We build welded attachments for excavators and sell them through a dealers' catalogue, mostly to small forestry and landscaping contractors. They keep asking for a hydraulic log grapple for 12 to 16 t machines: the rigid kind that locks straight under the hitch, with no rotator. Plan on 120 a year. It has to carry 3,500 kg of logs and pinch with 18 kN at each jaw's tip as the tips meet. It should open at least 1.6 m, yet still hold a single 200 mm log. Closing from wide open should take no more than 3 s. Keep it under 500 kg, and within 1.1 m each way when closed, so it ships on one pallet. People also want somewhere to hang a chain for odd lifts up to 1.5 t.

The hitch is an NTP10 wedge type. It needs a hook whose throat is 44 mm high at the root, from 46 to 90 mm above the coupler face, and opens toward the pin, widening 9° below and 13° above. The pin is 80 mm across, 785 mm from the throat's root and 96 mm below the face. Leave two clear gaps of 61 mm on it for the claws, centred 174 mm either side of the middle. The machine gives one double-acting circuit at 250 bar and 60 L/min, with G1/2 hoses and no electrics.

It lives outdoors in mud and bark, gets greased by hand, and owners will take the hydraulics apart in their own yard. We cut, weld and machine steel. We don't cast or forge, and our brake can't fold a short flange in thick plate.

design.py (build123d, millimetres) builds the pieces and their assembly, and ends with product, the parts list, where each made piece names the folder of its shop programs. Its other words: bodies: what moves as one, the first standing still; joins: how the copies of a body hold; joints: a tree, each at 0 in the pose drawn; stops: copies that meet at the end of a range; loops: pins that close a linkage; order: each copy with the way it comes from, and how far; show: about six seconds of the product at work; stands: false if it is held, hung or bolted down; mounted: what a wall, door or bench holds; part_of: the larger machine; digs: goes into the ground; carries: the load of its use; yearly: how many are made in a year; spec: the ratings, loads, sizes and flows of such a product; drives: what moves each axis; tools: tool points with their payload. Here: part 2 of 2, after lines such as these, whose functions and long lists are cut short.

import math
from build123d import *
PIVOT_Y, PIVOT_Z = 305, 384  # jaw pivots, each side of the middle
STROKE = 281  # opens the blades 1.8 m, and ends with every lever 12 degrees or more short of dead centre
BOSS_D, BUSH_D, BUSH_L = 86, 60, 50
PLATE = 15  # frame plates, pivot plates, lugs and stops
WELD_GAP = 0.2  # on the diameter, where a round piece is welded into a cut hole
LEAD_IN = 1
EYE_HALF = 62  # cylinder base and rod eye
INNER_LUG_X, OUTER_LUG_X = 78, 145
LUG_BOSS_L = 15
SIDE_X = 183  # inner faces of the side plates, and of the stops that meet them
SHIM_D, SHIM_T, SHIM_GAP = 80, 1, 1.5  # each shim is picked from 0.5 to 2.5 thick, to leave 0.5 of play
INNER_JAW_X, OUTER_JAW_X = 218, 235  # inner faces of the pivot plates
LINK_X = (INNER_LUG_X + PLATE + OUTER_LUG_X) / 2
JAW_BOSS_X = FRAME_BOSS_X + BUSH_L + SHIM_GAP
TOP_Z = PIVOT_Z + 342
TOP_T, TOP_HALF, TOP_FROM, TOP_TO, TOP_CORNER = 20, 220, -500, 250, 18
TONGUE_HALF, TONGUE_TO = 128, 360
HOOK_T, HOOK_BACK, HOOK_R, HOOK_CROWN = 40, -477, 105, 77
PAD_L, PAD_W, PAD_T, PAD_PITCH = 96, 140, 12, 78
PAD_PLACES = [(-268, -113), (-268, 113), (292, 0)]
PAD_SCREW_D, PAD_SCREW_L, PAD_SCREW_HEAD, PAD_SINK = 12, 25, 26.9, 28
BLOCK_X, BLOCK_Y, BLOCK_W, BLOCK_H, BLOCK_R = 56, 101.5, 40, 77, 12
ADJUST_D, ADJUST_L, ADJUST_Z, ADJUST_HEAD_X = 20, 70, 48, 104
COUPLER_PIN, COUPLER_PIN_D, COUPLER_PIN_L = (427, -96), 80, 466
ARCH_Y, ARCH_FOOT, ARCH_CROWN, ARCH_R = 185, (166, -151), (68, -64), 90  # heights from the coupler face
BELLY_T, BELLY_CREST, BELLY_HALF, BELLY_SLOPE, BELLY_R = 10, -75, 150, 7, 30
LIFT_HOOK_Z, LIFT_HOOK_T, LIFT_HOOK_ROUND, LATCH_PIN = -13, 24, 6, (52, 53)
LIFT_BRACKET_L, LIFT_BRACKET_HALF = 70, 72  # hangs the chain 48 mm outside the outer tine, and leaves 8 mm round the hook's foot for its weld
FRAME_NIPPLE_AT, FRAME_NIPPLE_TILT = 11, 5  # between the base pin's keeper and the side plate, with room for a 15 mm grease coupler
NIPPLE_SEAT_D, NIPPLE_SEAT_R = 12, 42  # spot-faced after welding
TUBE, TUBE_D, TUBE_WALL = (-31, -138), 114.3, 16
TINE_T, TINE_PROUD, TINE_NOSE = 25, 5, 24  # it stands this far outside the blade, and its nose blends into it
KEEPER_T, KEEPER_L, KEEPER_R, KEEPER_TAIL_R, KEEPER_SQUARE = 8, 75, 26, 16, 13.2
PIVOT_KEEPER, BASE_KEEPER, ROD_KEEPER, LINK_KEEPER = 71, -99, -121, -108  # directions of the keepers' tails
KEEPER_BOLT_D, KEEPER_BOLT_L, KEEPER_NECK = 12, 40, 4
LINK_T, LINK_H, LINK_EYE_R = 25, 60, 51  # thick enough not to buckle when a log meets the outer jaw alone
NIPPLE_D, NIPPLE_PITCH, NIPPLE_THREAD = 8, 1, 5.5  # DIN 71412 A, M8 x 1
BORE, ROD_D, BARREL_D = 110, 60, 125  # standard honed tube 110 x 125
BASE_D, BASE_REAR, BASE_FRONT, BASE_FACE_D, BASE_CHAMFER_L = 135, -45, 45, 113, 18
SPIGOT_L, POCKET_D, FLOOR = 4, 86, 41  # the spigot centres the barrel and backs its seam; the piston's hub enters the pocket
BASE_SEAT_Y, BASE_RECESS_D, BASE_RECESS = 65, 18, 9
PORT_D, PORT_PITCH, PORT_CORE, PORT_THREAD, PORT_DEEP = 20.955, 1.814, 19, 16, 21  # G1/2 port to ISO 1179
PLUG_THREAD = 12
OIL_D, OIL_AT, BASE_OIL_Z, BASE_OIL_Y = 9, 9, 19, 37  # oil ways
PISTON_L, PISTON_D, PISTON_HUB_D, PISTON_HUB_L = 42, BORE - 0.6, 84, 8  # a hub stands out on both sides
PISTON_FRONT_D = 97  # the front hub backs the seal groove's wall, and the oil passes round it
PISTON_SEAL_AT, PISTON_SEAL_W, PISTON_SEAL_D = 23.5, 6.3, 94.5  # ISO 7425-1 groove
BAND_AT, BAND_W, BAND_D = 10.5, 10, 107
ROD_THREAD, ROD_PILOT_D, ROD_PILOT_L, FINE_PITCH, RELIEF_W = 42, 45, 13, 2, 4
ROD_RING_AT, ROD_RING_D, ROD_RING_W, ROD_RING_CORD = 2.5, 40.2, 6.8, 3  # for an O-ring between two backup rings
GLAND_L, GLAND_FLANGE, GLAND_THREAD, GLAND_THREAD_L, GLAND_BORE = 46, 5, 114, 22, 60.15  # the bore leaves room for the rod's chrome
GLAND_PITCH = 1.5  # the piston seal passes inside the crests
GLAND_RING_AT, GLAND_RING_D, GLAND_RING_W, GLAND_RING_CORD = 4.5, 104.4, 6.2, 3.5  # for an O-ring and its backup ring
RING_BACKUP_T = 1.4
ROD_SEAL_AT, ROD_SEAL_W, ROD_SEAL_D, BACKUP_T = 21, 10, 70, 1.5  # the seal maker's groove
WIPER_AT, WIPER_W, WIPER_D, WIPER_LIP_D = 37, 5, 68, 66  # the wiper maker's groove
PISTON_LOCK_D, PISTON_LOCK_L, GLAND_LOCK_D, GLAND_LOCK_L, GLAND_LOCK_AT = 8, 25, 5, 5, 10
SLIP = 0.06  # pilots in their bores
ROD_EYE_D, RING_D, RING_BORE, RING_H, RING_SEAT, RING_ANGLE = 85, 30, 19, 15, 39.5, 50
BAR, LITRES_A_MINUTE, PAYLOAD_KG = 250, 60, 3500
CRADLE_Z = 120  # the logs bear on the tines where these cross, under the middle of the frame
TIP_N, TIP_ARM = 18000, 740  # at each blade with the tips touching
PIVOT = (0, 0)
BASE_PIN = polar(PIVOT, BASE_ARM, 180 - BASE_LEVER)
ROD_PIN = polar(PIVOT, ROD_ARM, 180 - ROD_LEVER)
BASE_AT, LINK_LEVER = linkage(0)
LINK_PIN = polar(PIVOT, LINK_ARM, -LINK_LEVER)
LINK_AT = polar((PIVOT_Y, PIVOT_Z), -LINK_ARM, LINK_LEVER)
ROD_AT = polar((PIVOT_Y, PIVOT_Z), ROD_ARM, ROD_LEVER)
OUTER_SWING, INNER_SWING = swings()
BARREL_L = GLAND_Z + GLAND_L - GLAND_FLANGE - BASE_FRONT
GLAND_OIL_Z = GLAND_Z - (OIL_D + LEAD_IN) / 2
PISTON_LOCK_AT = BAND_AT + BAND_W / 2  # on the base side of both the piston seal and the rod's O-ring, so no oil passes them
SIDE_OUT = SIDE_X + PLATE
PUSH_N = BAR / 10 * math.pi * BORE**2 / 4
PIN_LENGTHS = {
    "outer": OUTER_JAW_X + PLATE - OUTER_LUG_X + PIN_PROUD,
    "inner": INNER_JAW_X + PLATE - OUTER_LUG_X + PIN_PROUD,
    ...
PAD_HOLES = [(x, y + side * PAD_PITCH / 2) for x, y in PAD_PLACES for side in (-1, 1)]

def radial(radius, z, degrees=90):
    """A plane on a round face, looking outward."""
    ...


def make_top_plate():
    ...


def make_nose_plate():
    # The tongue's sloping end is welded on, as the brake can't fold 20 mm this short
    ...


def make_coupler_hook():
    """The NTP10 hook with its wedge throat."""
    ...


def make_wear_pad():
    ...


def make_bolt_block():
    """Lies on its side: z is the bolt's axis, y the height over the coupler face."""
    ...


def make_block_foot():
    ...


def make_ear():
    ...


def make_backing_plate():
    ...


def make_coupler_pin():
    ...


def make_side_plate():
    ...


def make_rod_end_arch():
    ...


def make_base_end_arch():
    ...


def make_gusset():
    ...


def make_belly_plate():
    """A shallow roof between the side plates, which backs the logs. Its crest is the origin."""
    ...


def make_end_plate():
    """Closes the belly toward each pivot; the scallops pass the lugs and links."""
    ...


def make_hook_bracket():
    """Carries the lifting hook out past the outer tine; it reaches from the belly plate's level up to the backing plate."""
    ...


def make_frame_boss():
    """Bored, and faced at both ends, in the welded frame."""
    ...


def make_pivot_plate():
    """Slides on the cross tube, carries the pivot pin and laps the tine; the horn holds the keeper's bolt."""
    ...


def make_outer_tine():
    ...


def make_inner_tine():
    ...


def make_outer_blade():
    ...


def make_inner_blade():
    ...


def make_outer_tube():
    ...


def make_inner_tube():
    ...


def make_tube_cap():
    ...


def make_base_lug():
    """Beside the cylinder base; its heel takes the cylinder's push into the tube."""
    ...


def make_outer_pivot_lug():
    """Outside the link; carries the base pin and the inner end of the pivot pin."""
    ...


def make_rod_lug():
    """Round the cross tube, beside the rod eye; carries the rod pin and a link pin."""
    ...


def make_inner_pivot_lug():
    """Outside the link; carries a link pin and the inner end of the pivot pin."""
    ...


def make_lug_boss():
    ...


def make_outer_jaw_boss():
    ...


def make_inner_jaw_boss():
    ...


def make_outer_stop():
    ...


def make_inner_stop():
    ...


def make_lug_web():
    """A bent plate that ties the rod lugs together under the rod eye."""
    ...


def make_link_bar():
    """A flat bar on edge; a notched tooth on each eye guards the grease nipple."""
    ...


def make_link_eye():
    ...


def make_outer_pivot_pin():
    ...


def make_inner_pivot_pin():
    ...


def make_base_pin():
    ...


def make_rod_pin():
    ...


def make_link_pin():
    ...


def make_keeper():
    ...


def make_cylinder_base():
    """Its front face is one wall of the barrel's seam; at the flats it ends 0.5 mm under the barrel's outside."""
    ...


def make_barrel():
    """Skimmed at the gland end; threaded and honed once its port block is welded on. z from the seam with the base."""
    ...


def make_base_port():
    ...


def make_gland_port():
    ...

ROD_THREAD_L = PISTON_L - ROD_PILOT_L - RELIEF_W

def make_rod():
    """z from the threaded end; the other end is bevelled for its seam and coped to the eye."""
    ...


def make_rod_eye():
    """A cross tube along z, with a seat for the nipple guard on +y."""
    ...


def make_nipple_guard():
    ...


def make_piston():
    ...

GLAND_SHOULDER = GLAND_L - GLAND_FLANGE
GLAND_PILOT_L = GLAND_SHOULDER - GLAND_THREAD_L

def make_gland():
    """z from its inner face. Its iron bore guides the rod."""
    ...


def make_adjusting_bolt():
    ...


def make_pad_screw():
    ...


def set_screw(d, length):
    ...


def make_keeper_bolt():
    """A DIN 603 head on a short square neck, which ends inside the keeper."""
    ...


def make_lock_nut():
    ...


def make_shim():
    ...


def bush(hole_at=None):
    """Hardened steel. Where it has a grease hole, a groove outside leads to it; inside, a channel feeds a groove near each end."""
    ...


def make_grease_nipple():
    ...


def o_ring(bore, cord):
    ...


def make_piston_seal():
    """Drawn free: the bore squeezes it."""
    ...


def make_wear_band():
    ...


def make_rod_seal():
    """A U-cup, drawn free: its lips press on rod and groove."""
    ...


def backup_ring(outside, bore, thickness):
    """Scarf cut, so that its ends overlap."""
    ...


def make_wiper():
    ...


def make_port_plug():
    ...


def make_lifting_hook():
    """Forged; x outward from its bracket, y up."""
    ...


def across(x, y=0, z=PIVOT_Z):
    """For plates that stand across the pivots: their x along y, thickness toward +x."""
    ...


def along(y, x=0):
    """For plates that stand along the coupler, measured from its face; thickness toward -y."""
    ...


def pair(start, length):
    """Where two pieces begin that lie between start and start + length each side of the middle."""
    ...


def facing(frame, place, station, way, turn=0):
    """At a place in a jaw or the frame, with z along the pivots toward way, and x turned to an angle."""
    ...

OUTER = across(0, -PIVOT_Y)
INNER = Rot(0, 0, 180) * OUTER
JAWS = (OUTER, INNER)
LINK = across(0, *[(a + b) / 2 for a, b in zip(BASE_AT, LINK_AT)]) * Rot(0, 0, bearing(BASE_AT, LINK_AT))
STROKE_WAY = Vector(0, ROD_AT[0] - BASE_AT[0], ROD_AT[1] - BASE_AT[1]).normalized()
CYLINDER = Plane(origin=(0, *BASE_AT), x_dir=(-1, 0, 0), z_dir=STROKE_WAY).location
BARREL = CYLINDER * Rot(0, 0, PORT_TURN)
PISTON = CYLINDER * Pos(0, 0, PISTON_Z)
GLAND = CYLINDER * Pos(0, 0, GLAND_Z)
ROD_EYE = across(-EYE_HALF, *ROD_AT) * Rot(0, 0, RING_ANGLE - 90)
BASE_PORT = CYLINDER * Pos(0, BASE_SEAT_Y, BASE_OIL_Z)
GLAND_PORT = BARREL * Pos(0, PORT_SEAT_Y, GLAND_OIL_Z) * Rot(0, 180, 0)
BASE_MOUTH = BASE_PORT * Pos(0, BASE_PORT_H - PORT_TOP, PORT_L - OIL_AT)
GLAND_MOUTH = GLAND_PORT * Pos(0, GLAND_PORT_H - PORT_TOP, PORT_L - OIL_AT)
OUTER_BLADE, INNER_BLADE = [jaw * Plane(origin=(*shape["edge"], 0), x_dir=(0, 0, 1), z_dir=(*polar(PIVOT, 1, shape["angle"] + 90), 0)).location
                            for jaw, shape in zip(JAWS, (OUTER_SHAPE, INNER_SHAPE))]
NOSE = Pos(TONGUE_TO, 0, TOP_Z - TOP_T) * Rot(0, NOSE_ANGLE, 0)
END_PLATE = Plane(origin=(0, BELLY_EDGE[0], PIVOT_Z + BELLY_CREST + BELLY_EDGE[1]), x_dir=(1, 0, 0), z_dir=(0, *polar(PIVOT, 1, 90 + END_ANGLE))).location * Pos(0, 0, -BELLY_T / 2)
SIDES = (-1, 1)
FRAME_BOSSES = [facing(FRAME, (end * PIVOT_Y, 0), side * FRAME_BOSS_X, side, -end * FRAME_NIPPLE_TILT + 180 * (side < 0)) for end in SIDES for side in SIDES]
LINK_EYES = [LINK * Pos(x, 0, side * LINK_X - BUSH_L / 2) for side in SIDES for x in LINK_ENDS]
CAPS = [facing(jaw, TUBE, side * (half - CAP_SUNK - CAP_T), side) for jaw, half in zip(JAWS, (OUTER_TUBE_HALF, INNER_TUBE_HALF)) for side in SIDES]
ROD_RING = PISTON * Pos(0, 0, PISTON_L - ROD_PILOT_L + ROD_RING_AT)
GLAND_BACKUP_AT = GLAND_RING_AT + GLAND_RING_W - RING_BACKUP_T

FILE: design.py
# Each pin stands at its keeper's inner face, z into the bores and x along the keeper.
PINS = [
    *[facing(OUTER, PIVOT, side * (OUTER_JAW_X + PLATE), -side, PIVOT_KEEPER) for side in SIDES],
    *[facing(INNER, PIVOT, -side * (INNER_JAW_X + PLATE), side, PIVOT_KEEPER) for side in SIDES],
    *[facing(INNER, LINK_PIN, -side * INNER_LUG_X, -side, LINK_KEEPER) for side in SIDES],
    facing(OUTER, BASE_PIN, -OUTER_LUG_X - PLATE, 1, BASE_KEEPER),
    facing(INNER, ROD_PIN, INNER_LUG_X + PLATE, -1, ROD_KEEPER),
]
NIPPLES = [
    *[place * radial(NIPPLE_SEAT_R, FRAME_NIPPLE_AT).location for place in FRAME_BOSSES],
    *[place * radial(LINK_EYE_R, BUSH_L / 2).location for place in LINK_EYES],
    CYLINDER * Pos(0, 0, BASE_REAR + BASE_RECESS) * Rot(180, 0, 0),
    ROD_EYE * radial(RING_SEAT, EYE_HALF).location,
]

if __name__ == "__main__":
    pad, ear, arch_y = make_wear_pad(), make_ear(), ARCH_Y + PLATE
    block, foot, side_plate, gusset, end_plate = make_bolt_block(), make_block_foot(), make_side_plate(), make_gusset(), make_end_plate()
    frame_boss, pivot_plate, lug_boss = make_frame_boss(), make_pivot_plate(), make_lug_boss()
    link_bar, link_eye, keeper = make_link_bar(), make_link_eye(), make_keeper()
    keeper_bolt, lock_nut, shim, nipple = make_keeper_bolt(), make_lock_nut(), make_shim(), make_grease_nipple()
    pad_screw, pivot_bush, link_bush, eye_bush = make_pad_screw(), bush(FRAME_NIPPLE_AT), bush(BUSH_L / 2), bush()
    assembly = Compound(children=[
        Pos(0, 0, TOP_Z - TOP_T) * make_top_plate(),  # Top plate-1
        NOSE * make_nose_plate(),  # Nose plate-1
        along(HOOK_T / 2) * make_coupler_hook(),  # Coupler hook-1
        *[Pos(x, y, TOP_Z) * pad for x, y in PAD_PLACES],  # Wear pad
        *[Pos(x, y, TOP_Z + PAD_T - (PAD_SINK - PAD_SCREW_HEAD) / 2) * pad_screw for x, y in PAD_HOLES],  # Pad screw
        *[across(BLOCK_X - BLOCK_W / 2, side * BLOCK_Y, TOP_Z) * block for side in SIDES],  # Bolt block
        *[along(side * BLOCK_Y + TOP_T / 2, BLOCK_X - BLOCK_W / 2) * foot for side in SIDES],  # Block foot
        *[across(ADJUST_HEAD_X, side * BLOCK_Y, TOP_Z + ADJUST_Z) * Rot(0, 0, 90) * make_adjusting_bolt() for side in SIDES],  # Adjusting bolt
        *[along(y + PLATE) * ear for y in sorted([*pair(TOP_HALF - PLATE, PLATE), *pair(TONGUE_HALF + WELD_GAP / 2, PLATE)])],  # Ear
        across(SIDE_OUT, 0, TOP_Z) * make_backing_plate(),  # Backing plate-1
        along(COUPLER_PIN_L / 2) * Pos(*COUPLER_PIN) * make_coupler_pin(),  # Coupler pin-1
        *[across(x) * side_plate for x in pair(SIDE_X, PLATE)],  # Side plate
        along(-ARCH_Y) * make_base_end_arch(),  # Base end arch-1
        along(arch_y) * make_rod_end_arch(),  # Rod end arch-1
        *[along(y + PLATE) * gusset for y in pair(ARCH_Y, PLATE)],  # Gusset
        across(-SIDE_X, 0, PIVOT_Z + BELLY_CREST) * make_belly_plate(),  # Belly plate-1
        *[Rot(0, 0, turn) * END_PLATE * end_plate for turn in (180, 0)],  # End plate
        *[place * frame_boss for place in FRAME_BOSSES],  # Frame boss
        *[place * pivot_bush for place in FRAME_BOSSES],  # Pivot bush
        *[place * Pos(0, 0, z) * shim for place in FRAME_BOSSES for z in (-SHIM_T, BUSH_L)],  # Shim
        along(HOOK_T / 2, SIDE_OUT) * make_hook_bracket(),  # Hook bracket-1
        along(0, SIDE_OUT + LIFT_BRACKET_L) * Pos(0, PIVOT_Z + LIFT_HOOK_Z - TOP_Z) * make_lifting_hook(),  # Lifting hook-1
        OUTER * Pos(*TUBE) * Rot(0, 0, -45) * make_outer_tube(),  # Outer tube-1
        INNER * Pos(*TUBE) * Rot(0, 0, -45) * make_inner_tube(),  # Inner tube-1
        *[place * make_tube_cap() for place in CAPS],  # Tube cap
        *[jaw * Pos(0, 0, w) * pivot_plate for jaw, x in zip(JAWS, (OUTER_JAW_X, INNER_JAW_X)) for w in pair(x, PLATE)],  # Pivot plate
        *[OUTER * Pos(0, 0, w) * make_outer_tine() for w in pair(OUTER_JAW_X + PLATE, TINE_T)],  # Outer tine
        *[INNER * Pos(0, 0, w) * make_inner_tine() for w in pair(INNER_JAW_X - TINE_T, TINE_T)],  # Inner tine
        OUTER_BLADE * make_outer_blade(),  # Outer blade-1
        INNER_BLADE * make_inner_blade(),  # Inner blade-1
        *[OUTER * Pos(0, 0, w) * make_base_lug() for w in pair(INNER_LUG_X, PLATE)],  # Base lug
        *[OUTER * Pos(0, 0, w) * make_outer_pivot_lug() for w in pair(OUTER_LUG_X, PLATE)],  # Outer pivot lug
        *[INNER * Pos(0, 0, w) * make_rod_lug() for w in pair(INNER_LUG_X, PLATE)],  # Rod lug
        *[INNER * Pos(0, 0, w) * make_inner_pivot_lug() for w in pair(OUTER_LUG_X, PLATE)],  # Inner pivot lug
        *[jaw * Pos(*at, w) * lug_boss for jaw, at in zip(JAWS, (BASE_PIN, ROD_PIN)) for w in pair(INNER_LUG_X - LUG_BOSS_L, LUG_BOSS_L)],  # Lug boss
        *[OUTER * Pos(0, 0, w) * make_outer_jaw_boss() for w in pair(JAW_BOSS_X, OUTER_JAW_X - JAW_BOSS_X)],  # Outer jaw boss
        *[INNER * Pos(0, 0, w) * make_inner_jaw_boss() for w in pair(JAW_BOSS_X, INNER_JAW_X - JAW_BOSS_X)],  # Inner jaw boss
        *[OUTER * Pos(0, 0, w) * make_outer_stop() for w in pair(SIDE_X, PLATE)],  # Outer stop
        *[INNER * Pos(0, 0, w) * make_inner_stop() for w in pair(SIDE_X, PLATE)],  # Inner stop
        INNER * Pos(0, 0, -INNER_LUG_X) * make_lug_web(),  # Lug web-1
        *[LINK * Pos(0, 0, side * LINK_X - LINK_T / 2) * link_bar for side in SIDES],  # Link bar
        *[place * link_eye for place in LINK_EYES],  # Link eye
        *[place * link_bush for place in LINK_EYES],  # Link bush
        *[place * make_outer_pivot_pin() for place in PINS[0:2]],  # Outer pivot pin
        *[place * make_inner_pivot_pin() for place in PINS[2:4]],  # Inner pivot pin
        *[place * make_link_pin() for place in PINS[4:6]],  # Link pin
        PINS[6] * make_base_pin(),  # Base pin-1
        PINS[7] * make_rod_pin(),  # Rod pin-1
        *[place * Pos(0, 0, -KEEPER_T) * keeper for place in PINS],  # Keeper
        *[place * Pos(KEEPER_L, 0, -KEEPER_T) * Rot(180, 0, 0) * keeper_bolt for place in PINS],  # Keeper bolt
        *[place * Pos(KEEPER_L, 0, PLATE) * lock_nut for place in PINS],  # Lock nut
        *[place * nipple for place in NIPPLES],  # Grease nipple
        CYLINDER * make_cylinder_base(),  # Cylinder base-1
        BARREL * Pos(0, 0, BASE_FRONT) * make_barrel(),  # Barrel-1
        BASE_PORT * make_base_port(),  # Base port-1
        GLAND_PORT * make_gland_port(),  # Gland port-1
        *[mouth * make_port_plug() for mouth in (BASE_MOUTH, GLAND_MOUTH)],  # Port plug
        GLAND * make_gland(),  # Gland-1
        GLAND * Pos(0, 0, (GLAND_RING_AT + GLAND_BACKUP_AT) / 2) * o_ring(104, GLAND_RING_CORD),  # Gland O-ring-1
        GLAND * Pos(0, 0, GLAND_BACKUP_AT) * backup_ring(BORE, GLAND_RING_D, RING_BACKUP_T),  # Gland backup ring-1
        GLAND * Pos(0, 0, ROD_SEAL_AT + 0.3) * make_rod_seal(),  # Rod seal-1
        GLAND * Pos(0, 0, ROD_SEAL_AT + ROD_SEAL_W - BACKUP_T) * backup_ring(ROD_SEAL_D, ROD_D + SLIP, BACKUP_T),  # Backup ring-1
        GLAND * Pos(0, 0, WIPER_AT) * make_wiper(),  # Wiper-1
        BARREL * radial(GLAND_THREAD / 2 + GLAND_LOCK_L, BASE_FRONT + BARREL_L - GLAND_LOCK_AT, -90).location * set_screw(GLAND_LOCK_D, GLAND_LOCK_L),  # Gland lock screw-1
        PISTON * make_rod(),  # Rod-1
        PISTON * make_piston(),  # Piston-1
        ROD_RING * Pos(0, 0, ROD_RING_W / 2) * o_ring(40, ROD_RING_CORD),  # Rod O-ring-1
        *[ROD_RING * Pos(0, 0, z) * backup_ring(ROD_PILOT_D, ROD_RING_D, RING_BACKUP_T) for z in (0, ROD_RING_W - RING_BACKUP_T)],  # Rod backup ring
        PISTON * Pos(0, 0, PISTON_SEAL_AT + 0.35) * make_piston_seal(),  # Piston seal-1
        PISTON * Pos(0, 0, BAND_AT + 0.15) * make_wear_band(),  # Wear band-1
        PISTON * radial(ROD_THREAD / 2 + PISTON_LOCK_L, PISTON_LOCK_AT).location * set_screw(PISTON_LOCK_D, PISTON_LOCK_L),  # Piston lock screw-1
        ROD_EYE * make_rod_eye(),  # Rod eye-1
        NIPPLES[9] * make_nipple_guard(),  # Nipple guard-1
        *[across(x, *at) * eye_bush for at in (BASE_AT, ROD_AT) for x in pair(EYE_HALF - BUSH_L, BUSH_L)],  # Eye bush
    ])

YELLOW, BLACK, S355, WEAR, ALLOY = "#e9b60f paint", "black paint", "structural steel S355", "wear steel 450 HB", "alloy steel 42CrMo4"
CASE, STEEL_BUSH = "case-hardening steel 16MnCr5", "case-hardened and ground steel bush 50x60x50, 58 HRC"


def made(material, finish, *names, **more):
    return {name: {"folder": name.lower().replace(" ", "_"), "material": material, "finish": finish, **more} for name in names}


def thread(male, d, pitch, start, end):
    return {"male": male, "d": d, "pitch": pitch, "from": [0, 0, start], "to": [0, 0, end]}


def copies(name, *numbers):
    return [f"{name}-{n}" for n in numbers]


def join(kind, one, *others):
    return [[one, other, kind] for other in others]


def point(place, *offset):
    return list((place * Pos(*offset)).position)


def way_of(place, *direction):
    return list((place * Pos(*direction)).position - place.position)


def put(what, way=None, travel=None, **more):
    return {"put": [what] if isinstance(what, str) else what, **({"from": list(way), "travel": travel} if way else {}), **more}


pieces = {
    **made(S355, YELLOW, "Top plate", "Nose plate", "Coupler hook", "Bolt block", "Block foot", "Ear", "Backing plate", "Coupler pin", "Base end arch",
           "Rod end arch", "Gusset", "Belly plate", "End plate", "Frame boss", "Outer tube", "Inner tube", "Lug boss", "Outer jaw boss", "Inner jaw boss",
           "Outer stop", "Inner stop", "Lug web", "Link eye", "Keeper", "Side plate", "Link bar", "Tube cap", "Hook bracket"),
    **made(WEAR, YELLOW, "Base lug", "Outer pivot lug", "Rod lug", "Inner pivot lug"),
    **made(WEAR, YELLOW, "Pivot plate", "Outer tine", "Inner tine", "Outer blade", "Inner blade"),
    **made(S355, "#6b4a42 oiled steel", "Wear pad"),
    **made(ALLOY, "steel", "Outer pivot pin", "Inner pivot pin", "Link pin", "Base pin", "Rod pin"),
    **made(S355, BLACK, "Cylinder base", "Base port", "Gland port", "Rod eye", "Nipple guard"),
    **made(S355, BLACK, "Barrel", threads=[thread(False, GLAND_THREAD, GLAND_PITCH, BARREL_L - GLAND_THREAD_L, BARREL_L)]),  # E355 tube
    **made("ductile iron", BLACK, "Gland", threads=[thread(True, GLAND_THREAD, GLAND_PITCH, GLAND_PILOT_L, GLAND_SHOULDER - RELIEF_W)]),
    **made(ALLOY, "chrome", "Rod", threads=[thread(True, ROD_THREAD, FINE_PITCH, 0, ROD_THREAD_L)]),
    **made("steel C45", "steel", "Piston", threads=[thread(False, ROD_THREAD, FINE_PITCH, 0, PISTON_L - ROD_PILOT_L - LEAD_IN)]),
    # These two carry a locking patch on their threads, which keeps the coupler's setting
    "Adjusting bolt": {"bought": "ISO4017 M20x70", "finish": "zinc steel"},
    "Pad screw": {"bought": "ISO10642 M12x25", "finish": "#6b4a42 steel"},
    "Keeper bolt": {"bought": "carriage bolt M12x40 8.8 with short square neck", "material": "steel", "finish": "zinc steel", "threads": [thread(True, KEEPER_BOLT_D, 1.75, -10, -KEEPER_BOLT_L)]},
    "Lock nut": {"bought": "ISO7040 M12", "finish": "zinc steel"},
    "Shim": {"bought": "hardened shim washer 50x80x1, from a set of 0.5 to 2.5", "material": "spring steel", "finish": "blackened steel"},
    # All bushes are hardened steel, good for 150 MPa when greased: a log that meets one jaw alone puts up to 125 MPa on its pivots.
    "Eye bush": {"bought": STEEL_BUSH, "material": CASE, "finish": "steel"},
    "Pivot bush": {"bought": STEEL_BUSH + ", grooved, grease hole at one end", "material": CASE, "finish": "steel"},
    "Link bush": {"bought": STEEL_BUSH + ", grooved, grease hole in the middle", "material": CASE, "finish": "steel"},
    "Grease nipple": {"bought": "grease nipple DIN 71412 A M8x1", "material": "steel", "finish": "zinc steel", "threads": [thread(True, NIPPLE_D, NIPPLE_PITCH, 0, -NIPPLE_THREAD)]},
    "Lifting hook": {"bought": "weld-on safety hook 2 t, with latch", "material": S355, "finish": YELLOW},
    "Port plug": {"bought": "shipping plug G1/2", "material": "HDPE", "finish": "black plastic", "threads": [thread(True, PORT_D, PORT_PITCH, 0, -PLUG_THREAD)]},
    "Gland O-ring": {"bought": "ORING 104x3.5", "material": "rubber NBR"},
    "Rod O-ring": {"bought": "ORING 40x3", "material": "rubber NBR"},
    "Piston seal": {"bought": "double-acting piston seal for a 110 bore, 400 bar", "material": "rubber NBR", "finish": "blue rubber"},
    "Rod seal": {"bought": "U-cup rod seal 60x70x8, 400 bar", "material": "TPU", "finish": "blue rubber"},
    "Wiper": {"bought": "rod wiper for a 60 rod", "material": "rubber NBR", "finish": "black rubber"},
    "Backup ring": {"bought": "split backup ring 60x70x1.5", "material": "PTFE", "finish": "white plastic", "flexible": True},
    "Gland backup ring": {"bought": "split backup ring 104.4x110x1.4", "material": "PTFE", "finish": "white plastic", "flexible": True},
    "Rod backup ring": {"bought": "split backup ring 40.2x45x1.4", "material": "PTFE", "finish": "white plastic", "flexible": True},
    "Wear band": {"bought": "split wear band 110x107x9.7", "material": "acetal (POM)", "finish": "brown plastic", "flexible": True},
    "Gland lock screw": {"bought": "ISO4026 M5x5"},
    "Piston lock screw": {"bought": "ISO4026 M8x25"},
}

X, Y, Z, BACK_X, BACK_Y, DOWN = (1, 0, 0), (0, 1, 0), (0, 0, 1), (-1, 0, 0), (0, -1, 0), (0, 0, -1)
OUTWARD = (BACK_X, X)
FORWARD, REARWARD = tuple(STROKE_WAY), tuple(-STROKE_WAY)
PIN_NAMES = [*copies("Outer pivot pin", 1, 2), *copies("Inner pivot pin", 1, 2), *copies("Link pin", 1, 2), "Base pin-1", "Rod pin-1"]


def pin_set(*numbers):
    return [name for n in numbers for name in (PIN_NAMES[n - 1], f"Keeper-{n}", f"Keeper bolt-{n}", f"Lock nut-{n}")]


def link_set(n):
    return [f"Link bar-{n}", *[name for k in (2 * n - 1, 2 * n) for name in (f"Link eye-{k}", f"Link bush-{k}", f"Grease nipple-{4 + k}")]]


OUTER_LUGS = [*copies("Base lug", 1, 2), *copies("Outer pivot lug", 1, 2), *copies("Outer stop", 1, 2)]
INNER_LUGS = [*copies("Rod lug", 1, 2), *copies("Inner pivot lug", 1, 2), *copies("Inner stop", 1, 2)]
bodies = {
    "frame": ["Top plate-1"],
    "outer jaw": ["Outer tube-1", *OUTER_LUGS, *copies("Lug boss", 1, 2), *copies("Pivot plate", 1, 2), *copies("Outer jaw boss", 1, 2),
                  *copies("Outer tine", 1, 2), "Outer blade-1", *copies("Tube cap", 1, 2), *pin_set(1, 2, 7)],
    "inner jaw": ["Inner tube-1", *INNER_LUGS, *copies("Lug boss", 3, 4), *copies("Pivot plate", 3, 4), *copies("Inner jaw boss", 1, 2),
                  *copies("Inner tine", 1, 2), "Inner blade-1", "Lug web-1", *copies("Tube cap", 3, 4), *pin_set(3, 4, 5, 6, 8)],
    "left link": link_set(1),
    "right link": link_set(2),
    "barrel": ["Cylinder base-1", "Barrel-1", "Base port-1", "Gland port-1", *copies("Port plug", 1, 2), "Gland-1", "Gland O-ring-1",
               "Gland backup ring-1", "Rod seal-1", "Backup ring-1", "Wiper-1", "Gland lock screw-1", "Grease nipple-9", *copies("Eye bush", 1, 2)],
    "rod": ["Rod-1", "Piston-1", "Rod O-ring-1", "Piston seal-1", "Wear band-1", "Piston lock screw-1", "Rod eye-1", "Nipple guard-1", "Grease nipple-10",
            *copies("Rod backup ring", 1, 2), *copies("Eye bush", 3, 4)],
}

# All welds are MAG, and wear steel and 42CrMo4 are preheated. The seams of barrel and rod fill their grooves; the rest are fillets,
# of 8 mm round the cross tubes and frame bosses (5 mm past a grease nipple). The weld metal is left out, so the grooves stand open
# Base lugs and rod lugs take the cylinder's push into the tubes: their fillets are 12 mm on both faces, tapering to 8 mm where the plate is lower.
SIDE_PLATES, ARCHES, EARS = copies("Side plate", 1, 2), ["Base end arch-1", "Rod end arch-1"], copies("Ear", 1, 2, 3, 4)
joins = [
    *[j for side in SIDE_PLATES for j in join("weld", side, "Belly plate-1", *copies("End plate", 1, 2), *ARCHES, "Top plate-1")],
    *join("weld", "Belly plate-1", *copies("End plate", 1, 2)),
    *join("weld", "Side plate-1", *copies("Frame boss", 1, 3), *copies("Gusset", 1, 2)),
    *join("weld", "Side plate-2", *copies("Frame boss", 2, 4), "Backing plate-1", "Hook bracket-1"),
    *join("weld", "Hook bracket-1", "Backing plate-1", "Lifting hook-1"),
    *join("weld", "Backing plate-1", *EARS),
    *join("weld", "Coupler pin-1", *EARS),
    *join("weld", "Nose plate-1", "Top plate-1", *EARS[1:3]),
    *join("weld", "Top plate-1", *ARCHES, *copies("Gusset", 1, 2), "Backing plate-1", *EARS, "Coupler hook-1", *copies("Bolt block", 1, 2), *copies("Block foot", 1, 2)),
    *join("weld", "Outer tube-1", *OUTER_LUGS, *copies("Pivot plate", 1, 2), *copies("Tube cap", 1, 2)),
    *join("weld", "Inner tube-1", *INNER_LUGS, *copies("Pivot plate", 3, 4), *copies("Tube cap", 3, 4)),
    *join("weld", "Lug web-1", "Inner tube-1", *copies("Rod lug", 1, 2)),
    *[j for n in (1, 2) for j in (
        *join("weld", f"Bolt block-{n}", f"Block foot-{n}"),
        *join("weld", f"Base lug-{n}", f"Lug boss-{n}"),
        *join("weld", f"Rod lug-{n}", f"Lug boss-{n + 2}"),
        *join("weld", f"Pivot plate-{n}", f"Outer jaw boss-{n}", f"Outer tine-{n}"),
        *join("weld", f"Pivot plate-{n + 2}", f"Inner jaw boss-{n}", f"Inner tine-{n}"),
        *join("weld", "Outer blade-1", f"Outer tine-{n}"),
        *join("weld", "Inner blade-1", f"Inner tine-{n}"),
        *join("weld", f"Link bar-{n}", *copies("Link eye", 2 * n - 1, 2 * n)))],
    *[[name, f"Keeper-{n}", "weld"] for n, name in enumerate(PIN_NAMES, 1)],
    *join("weld", "Cylinder base-1", "Barrel-1", "Base port-1"),
    *join("weld", "Barrel-1", "Gland port-1"),
    *join("weld", "Rod eye-1", "Rod-1", "Nipple guard-1"),
    *[[f"{kind} bush-{n}", f"{seat}-{n}", "press"] for kind, seat in (("Pivot", "Frame boss"), ("Link", "Link eye")) for n in (1, 2, 3, 4)],
    *join("press", "Cylinder base-1", *copies("Eye bush", 1, 2)),
    *join("press", "Rod eye-1", *copies("Eye bush", 3, 4)),
]


def from_sides(name, travel, first=1, ways=OUTWARD):
    """Two copies, each put on from its own side."""
    return [put(f"{name}-{first + k}", way, travel) for k, way in enumerate(ways)]


def screw_in(name, place, travel=30):
    return put(name, way_of(place, 0, 0, 1), travel)


def nipple_in(n):
    return screw_in(f"Grease nipple-{n}", NIPPLES[n - 1], 20)


def pin_in(n, **more):
    """The pin goes in with its keeper welded on."""
    back = way_of(PINS[n - 1], 0, 0, -1)
    length = list(PIN_LENGTHS.values())[(0, 0, 1, 1, 4, 4, 2, 3)[n - 1]]
    return [{"group": f"pin {n}", "steps": [put(PIN_NAMES[n - 1]), put(f"Keeper-{n}", back, 20)]}, put(f"@pin {n}", back, length + 2, **more)]


def bolt_in(n):
    inward, back = way_of(PINS[n - 1], 0, 0, 1), way_of(PINS[n - 1], 0, 0, -1)
    bolt = put(f"Keeper bolt-{n}", back, KEEPER_BOLT_L + 2)
    if n in (3, 4):  # the nut is held in the gap beside the frame, and draws the bolt in
        return [put(f"Lock nut-{n}", (0, 1, 1), 100), bolt]
    return [bolt, put(f"Lock nut-{n}", inward, 18)]


FLIPPED = OUTWARD[::-1]  # the inner jaw's first copies lie at +x
FRAME_STEPS = [
    put("Side plate-1"), put("Belly plate-1", X, 50), put(copies("End plate", 1, 2), X, 380), put("Side plate-2", X, 50),
    put(copies("Frame boss", 1, 3), BACK_X, 60), put(copies("Frame boss", 2, 4), X, 60), put(ARCHES, Z, 150), put("Backing plate-1", X, 50), put(EARS, X, 50),
    put("Coupler pin-1", BACK_Y, 480), put(copies("Gusset", 1, 2), BACK_X, 50), put("Top plate-1", Z, 50), put("Nose plate-1", way_of(NOSE, 0, 0, 1), 80),
    put(["Coupler hook-1", *copies("Bolt block", 1, 2)], Z, 50), put(copies("Block foot", 1, 2), Z, 90), put("Hook bracket-1", X, 50), put("Lifting hook-1", X, 50),
    put(copies("Pivot bush", 1, 3), BACK_X, 60), put(copies("Pivot bush", 2, 4), X, 60), *[nipple_in(n) for n in (1, 2, 3, 4)]]
# The side plates' eyes stand in the way of the rod pin and the base pin. These go in while the frame still hangs from the hoist, drawn away from each in turn.
# For the rod pin it is also raised, so that its bosses clear the link pins. In service, a jaw's pivot pins come out before them.
TO_BASE_END, TO_ROD_END = [{name: shift for step in FRAME_STEPS for name in step["put"]} for shift in ([0, -15, 12], [0, 20, 0])]
# Each jaw is welded in two stages. Its root, which is the tube with the lugs, has the bores for base, rod and link pins line-bored while both ends are open.
# Then a jig holds pivot plates, tines and blade to those bores, and the pivot bores are line-bored. The stops follow the pivot plates' inner seams.
order = [
    {"group": "inner jaw", "steps": [
        {"group": "inner root", "steps": [put("Inner tube-1"), put("Lug web-1", Z, 100), *from_sides("Rod lug", 180, ways=FLIPPED),
                                          put(copies("Lug boss", 3, 4), Z, 120), *from_sides("Inner pivot lug", 110, ways=FLIPPED)]},
        put("@inner root"), *from_sides("Pivot plate", 50, 3, FLIPPED), put(copies("Inner jaw boss", 1, 2), Y, 150), put(copies("Inner stop", 1, 2), Z, 100),
        *from_sides("Tube cap", 30, 3, FLIPPED), put(copies("Inner tine", 1, 2), DOWN, 250), put("Inner blade-1", way_of(INNER_BLADE, 0, 1, 0), 150)]},
    put("@inner jaw"),
    {"group": "outer jaw", "steps": [
        {"group": "outer root", "steps": [put("Outer tube-1"), *from_sides("Base lug", 190), put(copies("Lug boss", 1, 2), Z, 120),
                                          *from_sides("Outer pivot lug", 125)]},
        put("@outer root"), *from_sides("Pivot plate", 50), put(copies("Outer jaw boss", 1, 2), BACK_Y, 150), put(copies("Outer stop", 1, 2), Z, 100),
        *from_sides("Tube cap", 30), *from_sides("Outer tine", 50), put("Outer blade-1", way_of(OUTER_BLADE, 0, 1, 0), 150)]},
    put("@outer jaw", path=[[0, 150, 0], [0, 0, 600]]),
    {"group": "frame", "steps": FRAME_STEPS},
    put("@frame", Z, 400),
    *[step for n in (1, 2) for step in (
        {"group": f"link {n}", "steps": [put(f"Link bar-{n}"), put(copies("Link eye", 2 * n - 1, 2 * n), X, 50), put(copies("Link bush", 2 * n - 1, 2 * n), X, 60),
                                         nipple_in(3 + 2 * n), nipple_in(4 + 2 * n)]},
        put(f"@link {n}", path=[[0, 0, 110], [0, -800, 0]]))],
    # The link pins go in from the middle, before the rod lies over them.
    *[step for n in (5, 6) for step in pin_in(n) + bolt_in(n)],
    {"group": "cylinder", "steps": [
        {"group": "rod", "steps": [put("Rod eye-1"), put("Rod-1", REARWARD, 50), screw_in("Nipple guard-1", NIPPLES[9]), *from_sides("Eye bush", 60, 3), nipple_in(10)]},
        put("@rod"),
        {"group": "gland", "steps": [put("Gland-1"), put("Backup ring-1", FORWARD, 30), put("Rod seal-1", REARWARD, 40), put("Wiper-1", FORWARD, 20),
                                     put("Gland backup ring-1", REARWARD, 20), put("Gland O-ring-1", REARWARD, 20)]},
        put("@gland", REARWARD, 100), *[put(name, REARWARD, 50) for name in ("Rod backup ring-2", "Rod O-ring-1", "Rod backup ring-1", "Piston-1")],
        screw_in("Piston lock screw-1", PISTON * radial(0, 0).location, 40), put("Piston seal-1", REARWARD, 40), put("Wear band-1", REARWARD, 30),
        # The tube takes its port block first, and is threaded and honed right through before the base closes it.
        {"group": "barrel", "steps": [
            {"group": "honed tube", "steps": [put("Barrel-1"), put("Gland port-1", way_of(BARREL, 0, 1, 0), 30)]},
            put("@honed tube"), put("Cylinder base-1", REARWARD, 30), put("Base port-1", way_of(CYLINDER, 0, 1, 0), 30), *from_sides("Eye bush", 60), nipple_in(9)]},
        put("@barrel", REARWARD, 100), put("Gland lock screw-1", way_of(BARREL, 0, -1, 0), 20),
        screw_in("Port plug-1", BASE_MOUTH), screw_in("Port plug-2", GLAND_MOUTH)]},
    put("@cylinder", REARWARD, 900),
    *pin_in(8, aside=TO_BASE_END), *bolt_in(8),

    *pin_in(7, turn={"at": [0, *BASE_AT], "axis": list(BACK_X), "angle": 60}, aside=TO_ROD_END), *bolt_in(7),
    put(copies("Shim", 1, 2, 3, 4), (0, 0.1, 1), 180), put(copies("Shim", 5, 6, 7, 8), Z, 180),
    *[step for n in (1, 2, 3, 4) for step in pin_in(n) + bolt_in(n)],
    put(copies("Wear pad", 1, 2, 3), Z, 50), put(copies("Pad screw", 1, 2, 3, 4, 5, 6), Z, 40), put(copies("Adjusting bolt", 1, 2), X, 80),
]

# Supply: the carrier's double-acting auxiliary circuit, 250 bar and 60 L/min. Its two hoses replace the shipping plugs: the base port closes the jaws,
# the gland port opens them. The carrier's valve holds the grip, and its safety lever stops the cylinder.
# The grapple has no electrics and is sold without hoses.
product = {
    "name": "Excavator log grapple",
    "yearly": 120,
    "part_of": "excavator",
    "stands": False,
    "mounted": ["Coupler hook-1", "Coupler pin-1"],
    "digs": ["Outer blade-1", "Inner blade-1", *copies("Outer tine", 1, 2), *copies("Inner tine", 1, 2)],
    "pieces": pieces,
    "bodies": bodies,
    "joins": joins,
    "joints": [
        {"name": "outer jaw", "type": "hinge", "on": "frame", "moves": "outer jaw", "at": [0, -PIVOT_Y, PIVOT_Z], "axis": list(BACK_X)},
        {"name": "inner jaw", "type": "hinge", "on": "frame", "moves": "inner jaw", "at": [0, PIVOT_Y, PIVOT_Z], "axis": list(X)},
        {"name": "base eye", "type": "hinge", "on": "outer jaw", "moves": "barrel", "at": [0, *BASE_AT], "axis": list(X)},
        {"name": "cylinder", "type": "slide", "on": "barrel", "moves": "rod", "at": point(GLAND, 0, 0, 0), "axis": list(FORWARD), "range": [-STROKE, 0]},
        *[{"name": name, "type": "hinge", "on": "outer jaw", "moves": name, "at": [side * LINK_X, *BASE_AT], "axis": list(X)}
          for name, side in zip(("left link", "right link"), SIDES)],
    ],
    "loops": [
        {"between": ["rod", "inner jaw"], "at": [0, *ROD_AT], "axis": list(X)},
        *[{"between": [name, "inner jaw"], "at": [side * LINK_X, *LINK_AT], "axis": list(X)} for name, side in zip(("left link", "right link"), SIDES)],
    ],
    "stops": [
        {"joint": "cylinder", "at": 0, "between": ["Piston-1", "Gland-1"]},
        {"joint": "cylinder", "at": -STROKE, "between": ["Outer stop-1", "Side plate-1"]},
    ],
    # Force and speed are those of closing; opening, on the ring side, gives 167 kN and 150 mm/s
    "drives": [{"joint": "cylinder", "by": ["Barrel-1", "Piston-1"], "rated": round(PUSH_N), "peak": round(PUSH_N),
                "speed": round(LITRES_A_MINUTE * 1e6 / 60 / (math.pi * BORE**2 / 4))}],
    # Both jaws bear the logs under the frame's middle, and only from tips touching to shut, which asks up to 205 kN of the cylinder's 238.
    "tools": [{"on": "Inner tine-1", "at": [0, 0, CRADLE_Z], "payload_kg": PAYLOAD_KG}],
    "order": order,
    "show": [{"move": {"cylinder": -STROKE}, "seconds": 2}, {"move": {"cylinder": -STROKE / 2}, "seconds": 1.2},
             {"move": {"cylinder": -STROKE * 0.8}, "seconds": 0.8}, {"move": {"cylinder": 0}, "seconds": 2}],
    "carries": [{"on": copies(tines, 1, 2), "newtons": round(PAYLOAD_KG * 9.81 / 2)} for tines in ("Outer tine", "Inner tine")],
    "spec": {
        "grams": 440000,
        "size": [990, 970, 905],
        "mates": [["Base port-1", "G1/2"], ["Gland port-1", "G1/2"]],
        # The torque is that with the tips touching; it falls to 6.2 kN m shut and 7.2 kN m fully open
        "work": [{"drive": "cylinder", "by": "fluid", "out": "outer jaw", "travel": math.floor(OUTER_SWING), "newtons": TIP_N * TIP_ARM, "rated": round(PUSH_N)}],
        "loads": [{"in": "Barrel-1", "bar": BAR}],
        "flows": [{"of": "hydraulic oil", "bar": BAR, "in": point(BASE_MOUTH, 0, 0, -PORT_THREAD), "out": point(CYLINDER, 0, 0, FLOOR + STROKE / 2), "bore": OIL_D - 1},
                  {"of": "hydraulic oil", "bar": BAR, "in": point(GLAND_MOUTH, 0, 0, -PORT_THREAD), "out": point(BARREL, 0, -(BORE + PISTON_FRONT_D) / 4, GLAND_OIL_Z), "bore": OIL_D - 3}],
    },
}
